We build light conveyor drives with sprockets, hubs and spacers placed along plain shafts. We need a shaft collar, a ring that can be fixed anywhere on such a shaft as a shoulder or end stop.

1. Volume: 20,000 a year, in batches among other sizes.
2. Shaft: plain round steel, 28 mm h9, 80 to 100 HRB, with no flat, keyway or groove. One end is free when the collar goes on. Settings seldom change, and a mark on the shaft under the collar is acceptable.
3. Load: 2 kN working thrust in either direction. It must not slip below 4 kN.
4. Neighbours: flat hub and spacer faces, touching between 30 and 40 mm diameter on either side. Both collar faces must be square to its bore within 0.1 mm total run-out.
5. Room: at most 50 mm outside diameter and 20 mm wide. Nothing may stand out of the outer surface in use.
6. Mass: at most 160 g, as several share one shaft. Speed is up to 3,000 rpm.
7. Environment: dry, indoors. It must not rust in wrapped storage or in service.
8. Fitting: by one person, reaching in from the side of the shaft only, with a torque wrench and hardened hexagon bits. It must come off and be reusable, and any part that wears must be a catalogue item.
9. Cost: aim for €4 or less, complete.
10. Maker: a general machine-parts firm with sawing, milling, grinding, turning, welding and press work, and the usual outside suppliers of castings, sintered parts, fasteners, heat treatment and surface finishes.

# The design

**What has to hold the thrust**

The shaft offers no shoulder, so the collar must make its own grip. The design case is 4 kN without slip, twice the working thrust. The grip must also be tightened from the side, because hubs may cover both faces.

**Bite or clamp**

A slit ring closed by a cross screw would hold. An M5 screw at 7 kN of tension gives about 2π × 7 × 0.15 = 6.6 kN of friction around the shaft. It leaves no mark, but it needs a slit and a stepped, tapped cross hole. The brief accepts a mark and sets a €4 aim, so I leave that machining out, though it would spare the relief that a set screw's burr needs. A taper bush grips well too, but its screws are driven from the end, where there is no access.

I choose an unsplit ring with one radial set screw. The screw pushes on the shaft and pulls the far side of the bore against it. With a flat point, 12.5 kN of screw force and friction of 0.15 at both contacts, the hold is 2 × 12.5 × 0.15 = 3.75 kN. That is short of 4 kN, so the point must bite. A hardened cup point sinks its rim into the softer shaft and adds a mechanical hold.

**One M8 screw**

At 20 N m an M8 screw gives about 20 / (0.2 × 0.008) = 12.5 kN. I estimate that the collar then slips at about 7 kN, scattered from 5 to 9.3 kN.

Torque capacity falls with the cube of diameter, so an M6 takes about 8.4 N m and pushes with 7 kN. In proportion it slips near 3.9 kN, which is too low. A second M8 would add hold that the brief does not ask for, and another hole to drill and tap.

The coarse thread has a lead angle of about 3.2 degrees. Its friction angle is about 8.5 degrees, so it does not unwind under steady load.

**Wall and screw length, settled together**

The screw must end below the rim and still have enough thread. It loses 0.8 mm to its top chamfer and 2 mm to the taper at its tip.

- A 40 mm ring has a 6 mm wall and takes a 6 mm screw with 3.2 mm of full thread. Taking three quarters of the thread cylinder as steel, the shear is 12,500 / (0.75 × π × 8 × 3.2) = 207 MPa. The ring steel yields in shear at about 175 MPa.
- A 45 mm ring has an 8.5 mm wall and takes an 8 mm screw with 5.2 mm of full thread, or 4.2 turns. The shear falls to about 128 MPa.
- A ring that fills the 50 x 20 mm room weighs over 200 g.

So the outside diameter is 45 mm. With the cup 0.25 mm into the shaft, the screw's top lies 8.5 + 0.25 − 8 = 0.75 mm below the rim. A 10 mm screw would stand out by 1.25 mm.

**Width, settled beside the hole**

The screw force bends the ring, and the weakest section is the one cut by the hole. A thin ring pulled at two points would see 12.5 kN × 18.25 mm / π = 73 N m there. The shaft nearly fills the bore, so it spreads the reaction and stops the sides from closing in. I estimate 40 to 45 N m with that support, still to be tested. This is why the bore is 28 H8, which leaves at most 0.085 mm of play on an h9 shaft.

That play, at worst none, can't pass the burr that the cup raises, and the ring keeps a file away from it. At 0.25 mm deep the cup's rim pushes aside a section of about 0.083 mm². Thrown up all on one side as a 45-degree ridge, it would stand √0.083 = 0.29 mm high, on a ring of burr about 6 mm across. So a shallow relief runs along the whole bore in line with the hole. It is an arc about 15 mm wide and 0.45 mm deep at its middle. Over the ridge it is still about 0.4 mm deep, which clears it by about 0.1 mm. It stays inside the bore chamfers and takes no thread that the tight screw uses, but it thins the wall at the hole to 8.05 mm.

At 17 mm wide, 9 mm of metal is left beside the hole. It carries 305 MPa × 9 × 8.05² / 4 = 44 N m before it yields right through, which is no margin. At 19 mm wide, 11 mm is left and the figure is 54 N m, or about 53 after the chamfers. Its edges start to yield sooner, at 305 × 11 × 8.05² / 6 = 36 N m. At 20 mm there is more margin, but the ring then has no tolerance left inside the room allowed. I take 19 mm.

The hole sits at mid-width, with 5.5 mm of metal on each side. An M10 would leave only 9 mm and bring back the 44 N m.

**Steel that cuts fast**

The ring is free-cutting steel 11SMnPb30, cold drawn and not hardened, with a least yield of 305 MPa at this bar size. Aluminium 6082-T6 at about 250 MPa would bring the 53 N m down to about 43. A medium-carbon steel would be stronger but slower to cut, and the cost aim goes against it.

A sintered blank would save chips. Pressing cannot form the cross hole, though, so the drilling and tapping remain, and pores weaken the thread.

**Turning, tapping, then the finished bore**

1. A lathe faces the bar, turns the rim, roughs the bore and parts off the ring.
2. A machining centre drills 6.8 mm through one wall, countersinks and taps M8. The open bore gives the tap room to run out. The countersink is 9 mm across along the shaft and about 8.2 mm around the rim, where the surface curves away. The ring is then indexed until its bore faces the spindle, and an end mill cuts the relief, which also takes off the burr that tapping left.
3. Back on the lathe, the parted face is cut to width and the bore is finished in the same chucking, so these two run true. The finish cut also removes the burr along the edges of the relief.

Both faces have 1 mm chamfers at the rim and 0.5 mm at the bore. That leaves a flat from 29 to 43 mm diameter, which covers the neighbours' 30 to 40 mm.

The ring is tumbled, blackened and oiled. An 8 micron zinc coat would take 16 microns off the bore, half of its 33 micron tolerance. The oxide is about 1 micron thick and needs no allowance.

**The bought screw**

The screw is an ASME B18.3.6M cup point, M8 x 8, class 45H, in alloy steel. At 45 HRC or more it is much harder than the shaft. Its socket is 4 mm across flats and 4 mm deep. I estimate 1,320 MPa on the socket flanks at 20 N m, against a strength of about 1,450. The ISO 4029 screw of this length has a socket 3 mm deep, which raises that by a third to about 1,760 MPa, so it is no substitute at full torque.

**Putting it together**

Wash the ring and gauge its bore and thread. Start the oiled screw from outside, cup first, and run it in level with the rim. The tip is then 0.5 mm short of the bore, so the collar slides on freely. Check the bore again and wrap the collar in rust-inhibiting paper.

The fitter presses the collar against its neighbour and tightens to 20 N m, a little over half a turn from level. About one turn back lifts the cup clear of the shaft. The collar is then slid along without turning it, so that the relief passes over the burr.

**Check against the brief**

- Volume: to be tested. The ring suits batch turning from bar, but the cycle times of its three set-ups are still to be proved.
- Shaft: met. 28 H8 passes over 28 h9 with 0 to 0.085 mm of play.
- Thrust: to be tested. The lowest estimate is 5 kN against 4 kN.
- Neighbours: contact met, 29 to 43 mm flat. Run-out is to be tested; the process aims at 0.05 mm against 0.1.
- Room: met, 45 x 19 mm. The tight screw is 0.75 mm below the rim at its centre and 0.52 mm at the edge of its top, where the rim curves away.
- Mass: met. About 17,860 mm³ of steel is 140 g, plus 2 g of screw, makes 142 g.
- Speed: to be tested. The hole removes 3.4 g and the screw returns 2 g. That 1.4 g at 18 mm radius pulls with about 2.5 N at 3,000 rpm. The relief removes another 0.5 g and adds about 0.7 N, and the play, which shifts the ring toward the screw, offsets up to 0.6 N of it.
- Rust: to be tested. In service the oil film is the only real protection, so the collar is for dry rooms.
- Fitting: access is met, with one screw from the side and one 4 mm bit, and the wearing part is a catalogue item. Removal is to be tested: the relief leaves about 0.4 mm for a burr of at most 0.29 mm by the sum above, which trial burrs must confirm, and the weakest section must be tested at full torque with the relief in place. Reuse is to be tested, as the socket works close to its strength and the ring's edges yield.
- Cost: not costed. The unsplit ring, free-cutting bar and single bought screw serve the aim; three set-ups and the cut for the relief work against it. Cycle times and bought prices must be added up against the €4 before release.
- Maker: met. The ring needs only turning and milling machines; the screw, the tumbling and the blackening come from the usual suppliers.

Weak spots that stay open: the ring's edges beside the hole yield at full torque, at 36 N m against the estimated 40 to 45, though the section as a whole should not. The bore may then not spring back to size, so the ring needs a steel of higher yield. An oiled screw can also push harder than 12.5 kN, so its force at 20 N m must be measured first. A plain 4 mm key is tested to only 16 N m, so full torque needs the hardened bit. The cup raises a burr that must be dressed before a close-fitting part passes over it. Under vibration the screw needs thread locker, which isn't in the design yet and may not hold on an oiled thread; the locker, and the torque to go with it, must be chosen before release.

design.py (build123d, millimetres) builds the pieces and their assembly, and ends with product, the parts list, where each made piece names the folder of its shop programs. Its other words: bodies: what moves as one, the first standing still; joints: a tree, each at 0 in the pose drawn; order: each copy with the way it comes from, and how far; show: about six seconds of the product at work; stands: false if it is held, hung or bolted down; mounted: what a wall, door or bench holds; comes_out: pulls right out; part_of: the larger machine; yearly: how many are made in a year; spec: the ratings, loads, sizes and flows of such a product.

FILE: design.py
"""One-piece set screw shaft collar for a 28 mm shaft."""
from math import radians, tan

from build123d import *


# Collar
BORE_D = 28  # ISO 286 H8, slides on a 28 h9 shaft
OUTER_D = 45
WIDTH = 19
RIM_CHAMFER = 1  # on both faces
BORE_CHAMFER = 0.5  # on both faces
RELIEF_DEPTH = 0.45  # passes the burr that the cup raises; less than the bore chamfer, so the faces stay whole
RELIEF_D = 24  # of the relief's arc
THREAD_D = 8  # ISO 261 M8, 6H on 6g
PITCH = 1.25  # coarse, right hand
SINK_D = 9
SINK_ANGLE = 90
OUTER_R = OUTER_D / 2
WALL = (OUTER_D - BORE_D) / 2

# Set screw, ASME B18.3.6M M8 x 8, class 45H: short enough to sink under the rim, with a socket for the full torque
SCREW_LENGTH = 8
TOP_CHAMFER = 0.8
CUP_D = 4  # the rim that bites the shaft
CUP_ANGLE = 118  # the socket's floor and mouth have the same cone
SOCKET_AF = 4  # takes an ISO 2936 hexagon key
SOCKET_DEPTH = 4
SOCKET_MOUTH_D = 4.7
SOCKET_TURN = 45  # where the hexagon stands; any angle works

# Travel of the screw from level with the rim, in degrees: the thread is open at both ends, and only a shaft stops it
BITE = 0.25  # depth of the cup's print in the shaft at full torque
TIGHT = -360 * (WALL - SCREW_LENGTH + BITE) / PITCH
THROUGH = -360 * WALL / PITCH
OUT = 360 * SCREW_LENGTH / PITCH


def make_collar():
    """The ring: bore along Z, front face toward +Z, tapped hole toward +Y."""
    with BuildPart() as collar:
        with BuildSketch():
            Circle(OUTER_R)
            Circle(BORE_D / 2, mode=Mode.SUBTRACT)
        extrude(amount=WIDTH / 2, both=True)
        bore_edges, rim_edges = collar.edges().filter_by(GeomType.CIRCLE).group_by(SortBy.RADIUS)
        chamfer(rim_edges, RIM_CHAMFER)
        chamfer(bore_edges, BORE_CHAMFER)
        # Tapped through one wall, at mid-width
        with Locations(Plane.ZX.offset(OUTER_R)):
            CounterSinkHole(THREAD_D / 2, SINK_D / 2, depth=OUTER_R, counter_sink_angle=SINK_ANGLE)
        # Relief along the whole bore, in line with the hole
        with Locations((0, BORE_D / 2 + RELIEF_DEPTH - RELIEF_D / 2, 0)):
            Cylinder(RELIEF_D / 2, WIDTH, mode=Mode.SUBTRACT)
    return collar.part


def make_set_screw():
    """Bought cup point screw: top face at the origin, cup toward -Z."""
    slope = tan(radians(90 - CUP_ANGLE / 2))
    down = (Align.CENTER, Align.CENTER, Align.MAX)
    up = (Align.CENTER, Align.CENTER, Align.MIN)
    with BuildPart() as screw:
        Cylinder(THREAD_D / 2, SCREW_LENGTH, align=down)
        tip_edge, top_edge = screw.edges().filter_by(GeomType.CIRCLE).sort_by(Axis.Z)
        chamfer(top_edge, TOP_CHAMFER)
        chamfer(tip_edge, (THREAD_D - CUP_D) / 2)
        # Cup
        with Locations((0, 0, -SCREW_LENGTH)):
            Cone(CUP_D / 2, 0, slope * CUP_D / 2, align=up, mode=Mode.SUBTRACT)
        # Hexagon socket, with its mouth and floor
        with BuildSketch():
            RegularPolygon(SOCKET_AF / 2, 6, major_radius=False)
        extrude(amount=-SOCKET_DEPTH, mode=Mode.SUBTRACT)
        Cone(0, SOCKET_MOUTH_D / 2, slope * SOCKET_MOUTH_D / 2, align=down, mode=Mode.SUBTRACT)
        with Locations((0, 0, -SOCKET_DEPTH)):
            Cone(0, SOCKET_AF / 2, slope * SOCKET_AF / 2, align=down, mode=Mode.SUBTRACT)
    return screw.part


if __name__ == "__main__":
    assembly = Compound(children=[
        Location((0, 0, OUTER_R), (90, 0, 0)) * make_collar(),  # Collar-1
        Location((0, 0, OUTER_D), (0, 0, SOCKET_TURN)) * make_set_screw(),  # Set screw-1
    ])

product = {
    "name": "One-piece set screw shaft collar",
    "yearly": 20000,
    "pieces": {
        "Collar": {"folder": "collar", "material": "free-cutting steel 11SMnPb30", "finish": "blackened steel"},
        "Set screw": {
            "bought": "ASME B18.3.6M cup point socket set screw M8 x 8, 45H",
            "material": "alloy steel 42CrMo4", "finish": "blackened steel", "grams": 2,
            "threads": [{"male": True, "d": THREAD_D, "pitch": PITCH, "from": [0, 0, 0], "to": [0, 0, -SCREW_LENGTH]}],
        },
    },
    "bodies": {"collar": ["Collar-1"], "screw": ["Set screw-1"]},
    "joints": [{
        "name": "screw", "type": "screw", "on": "collar", "moves": "screw", "at": [0, 0, OUTER_D], "axis": [0, 0, 1],
        "pitch": PITCH, "range": [THROUGH, OUT], "comes_out": True,
    }],
    "order": [
        {"put": ["Collar-1"]},
        {"put": ["Set screw-1"], "from": [0, 0, 1], "travel": SCREW_LENGTH + PITCH},
    ],
    "show": [
        {"move": {"screw": OUT}, "seconds": 2},
        {"move": {"screw": TIGHT}, "seconds": 3},
        {"move": {"screw": 0}, "seconds": 1},
    ],
    "part_of": "machine shaft",
    "stands": False,
    "mounted": ["Collar-1"],  # the user's shaft carries it by the bore, not a wall or bench
    "spec": {
        "size": [OUTER_D, WIDTH, OUTER_D],
        "grams": 142,
        "mates": [
            ["Collar-1", "plain bore 28 H8", [0, -WIDTH / 2, OUTER_R], [0, -1, 0]],
            ["Set screw-1", "hexagon socket 4", [0, 0, OUTER_D], [0, 0, 1]],
        ],
        "loads": [
            {"joint": "screw", "newton_metres": 20},  # full tightening torque
            {"on": "Set screw-1", "newtons": 12500, "way": [0, 0, 1]},  # the shaft against the cup at that torque
            {"on": "Collar-1", "newtons": 7000, "way": [0, 1, 0]},  # thrust at which it slips along the shaft
        ],
    },
}
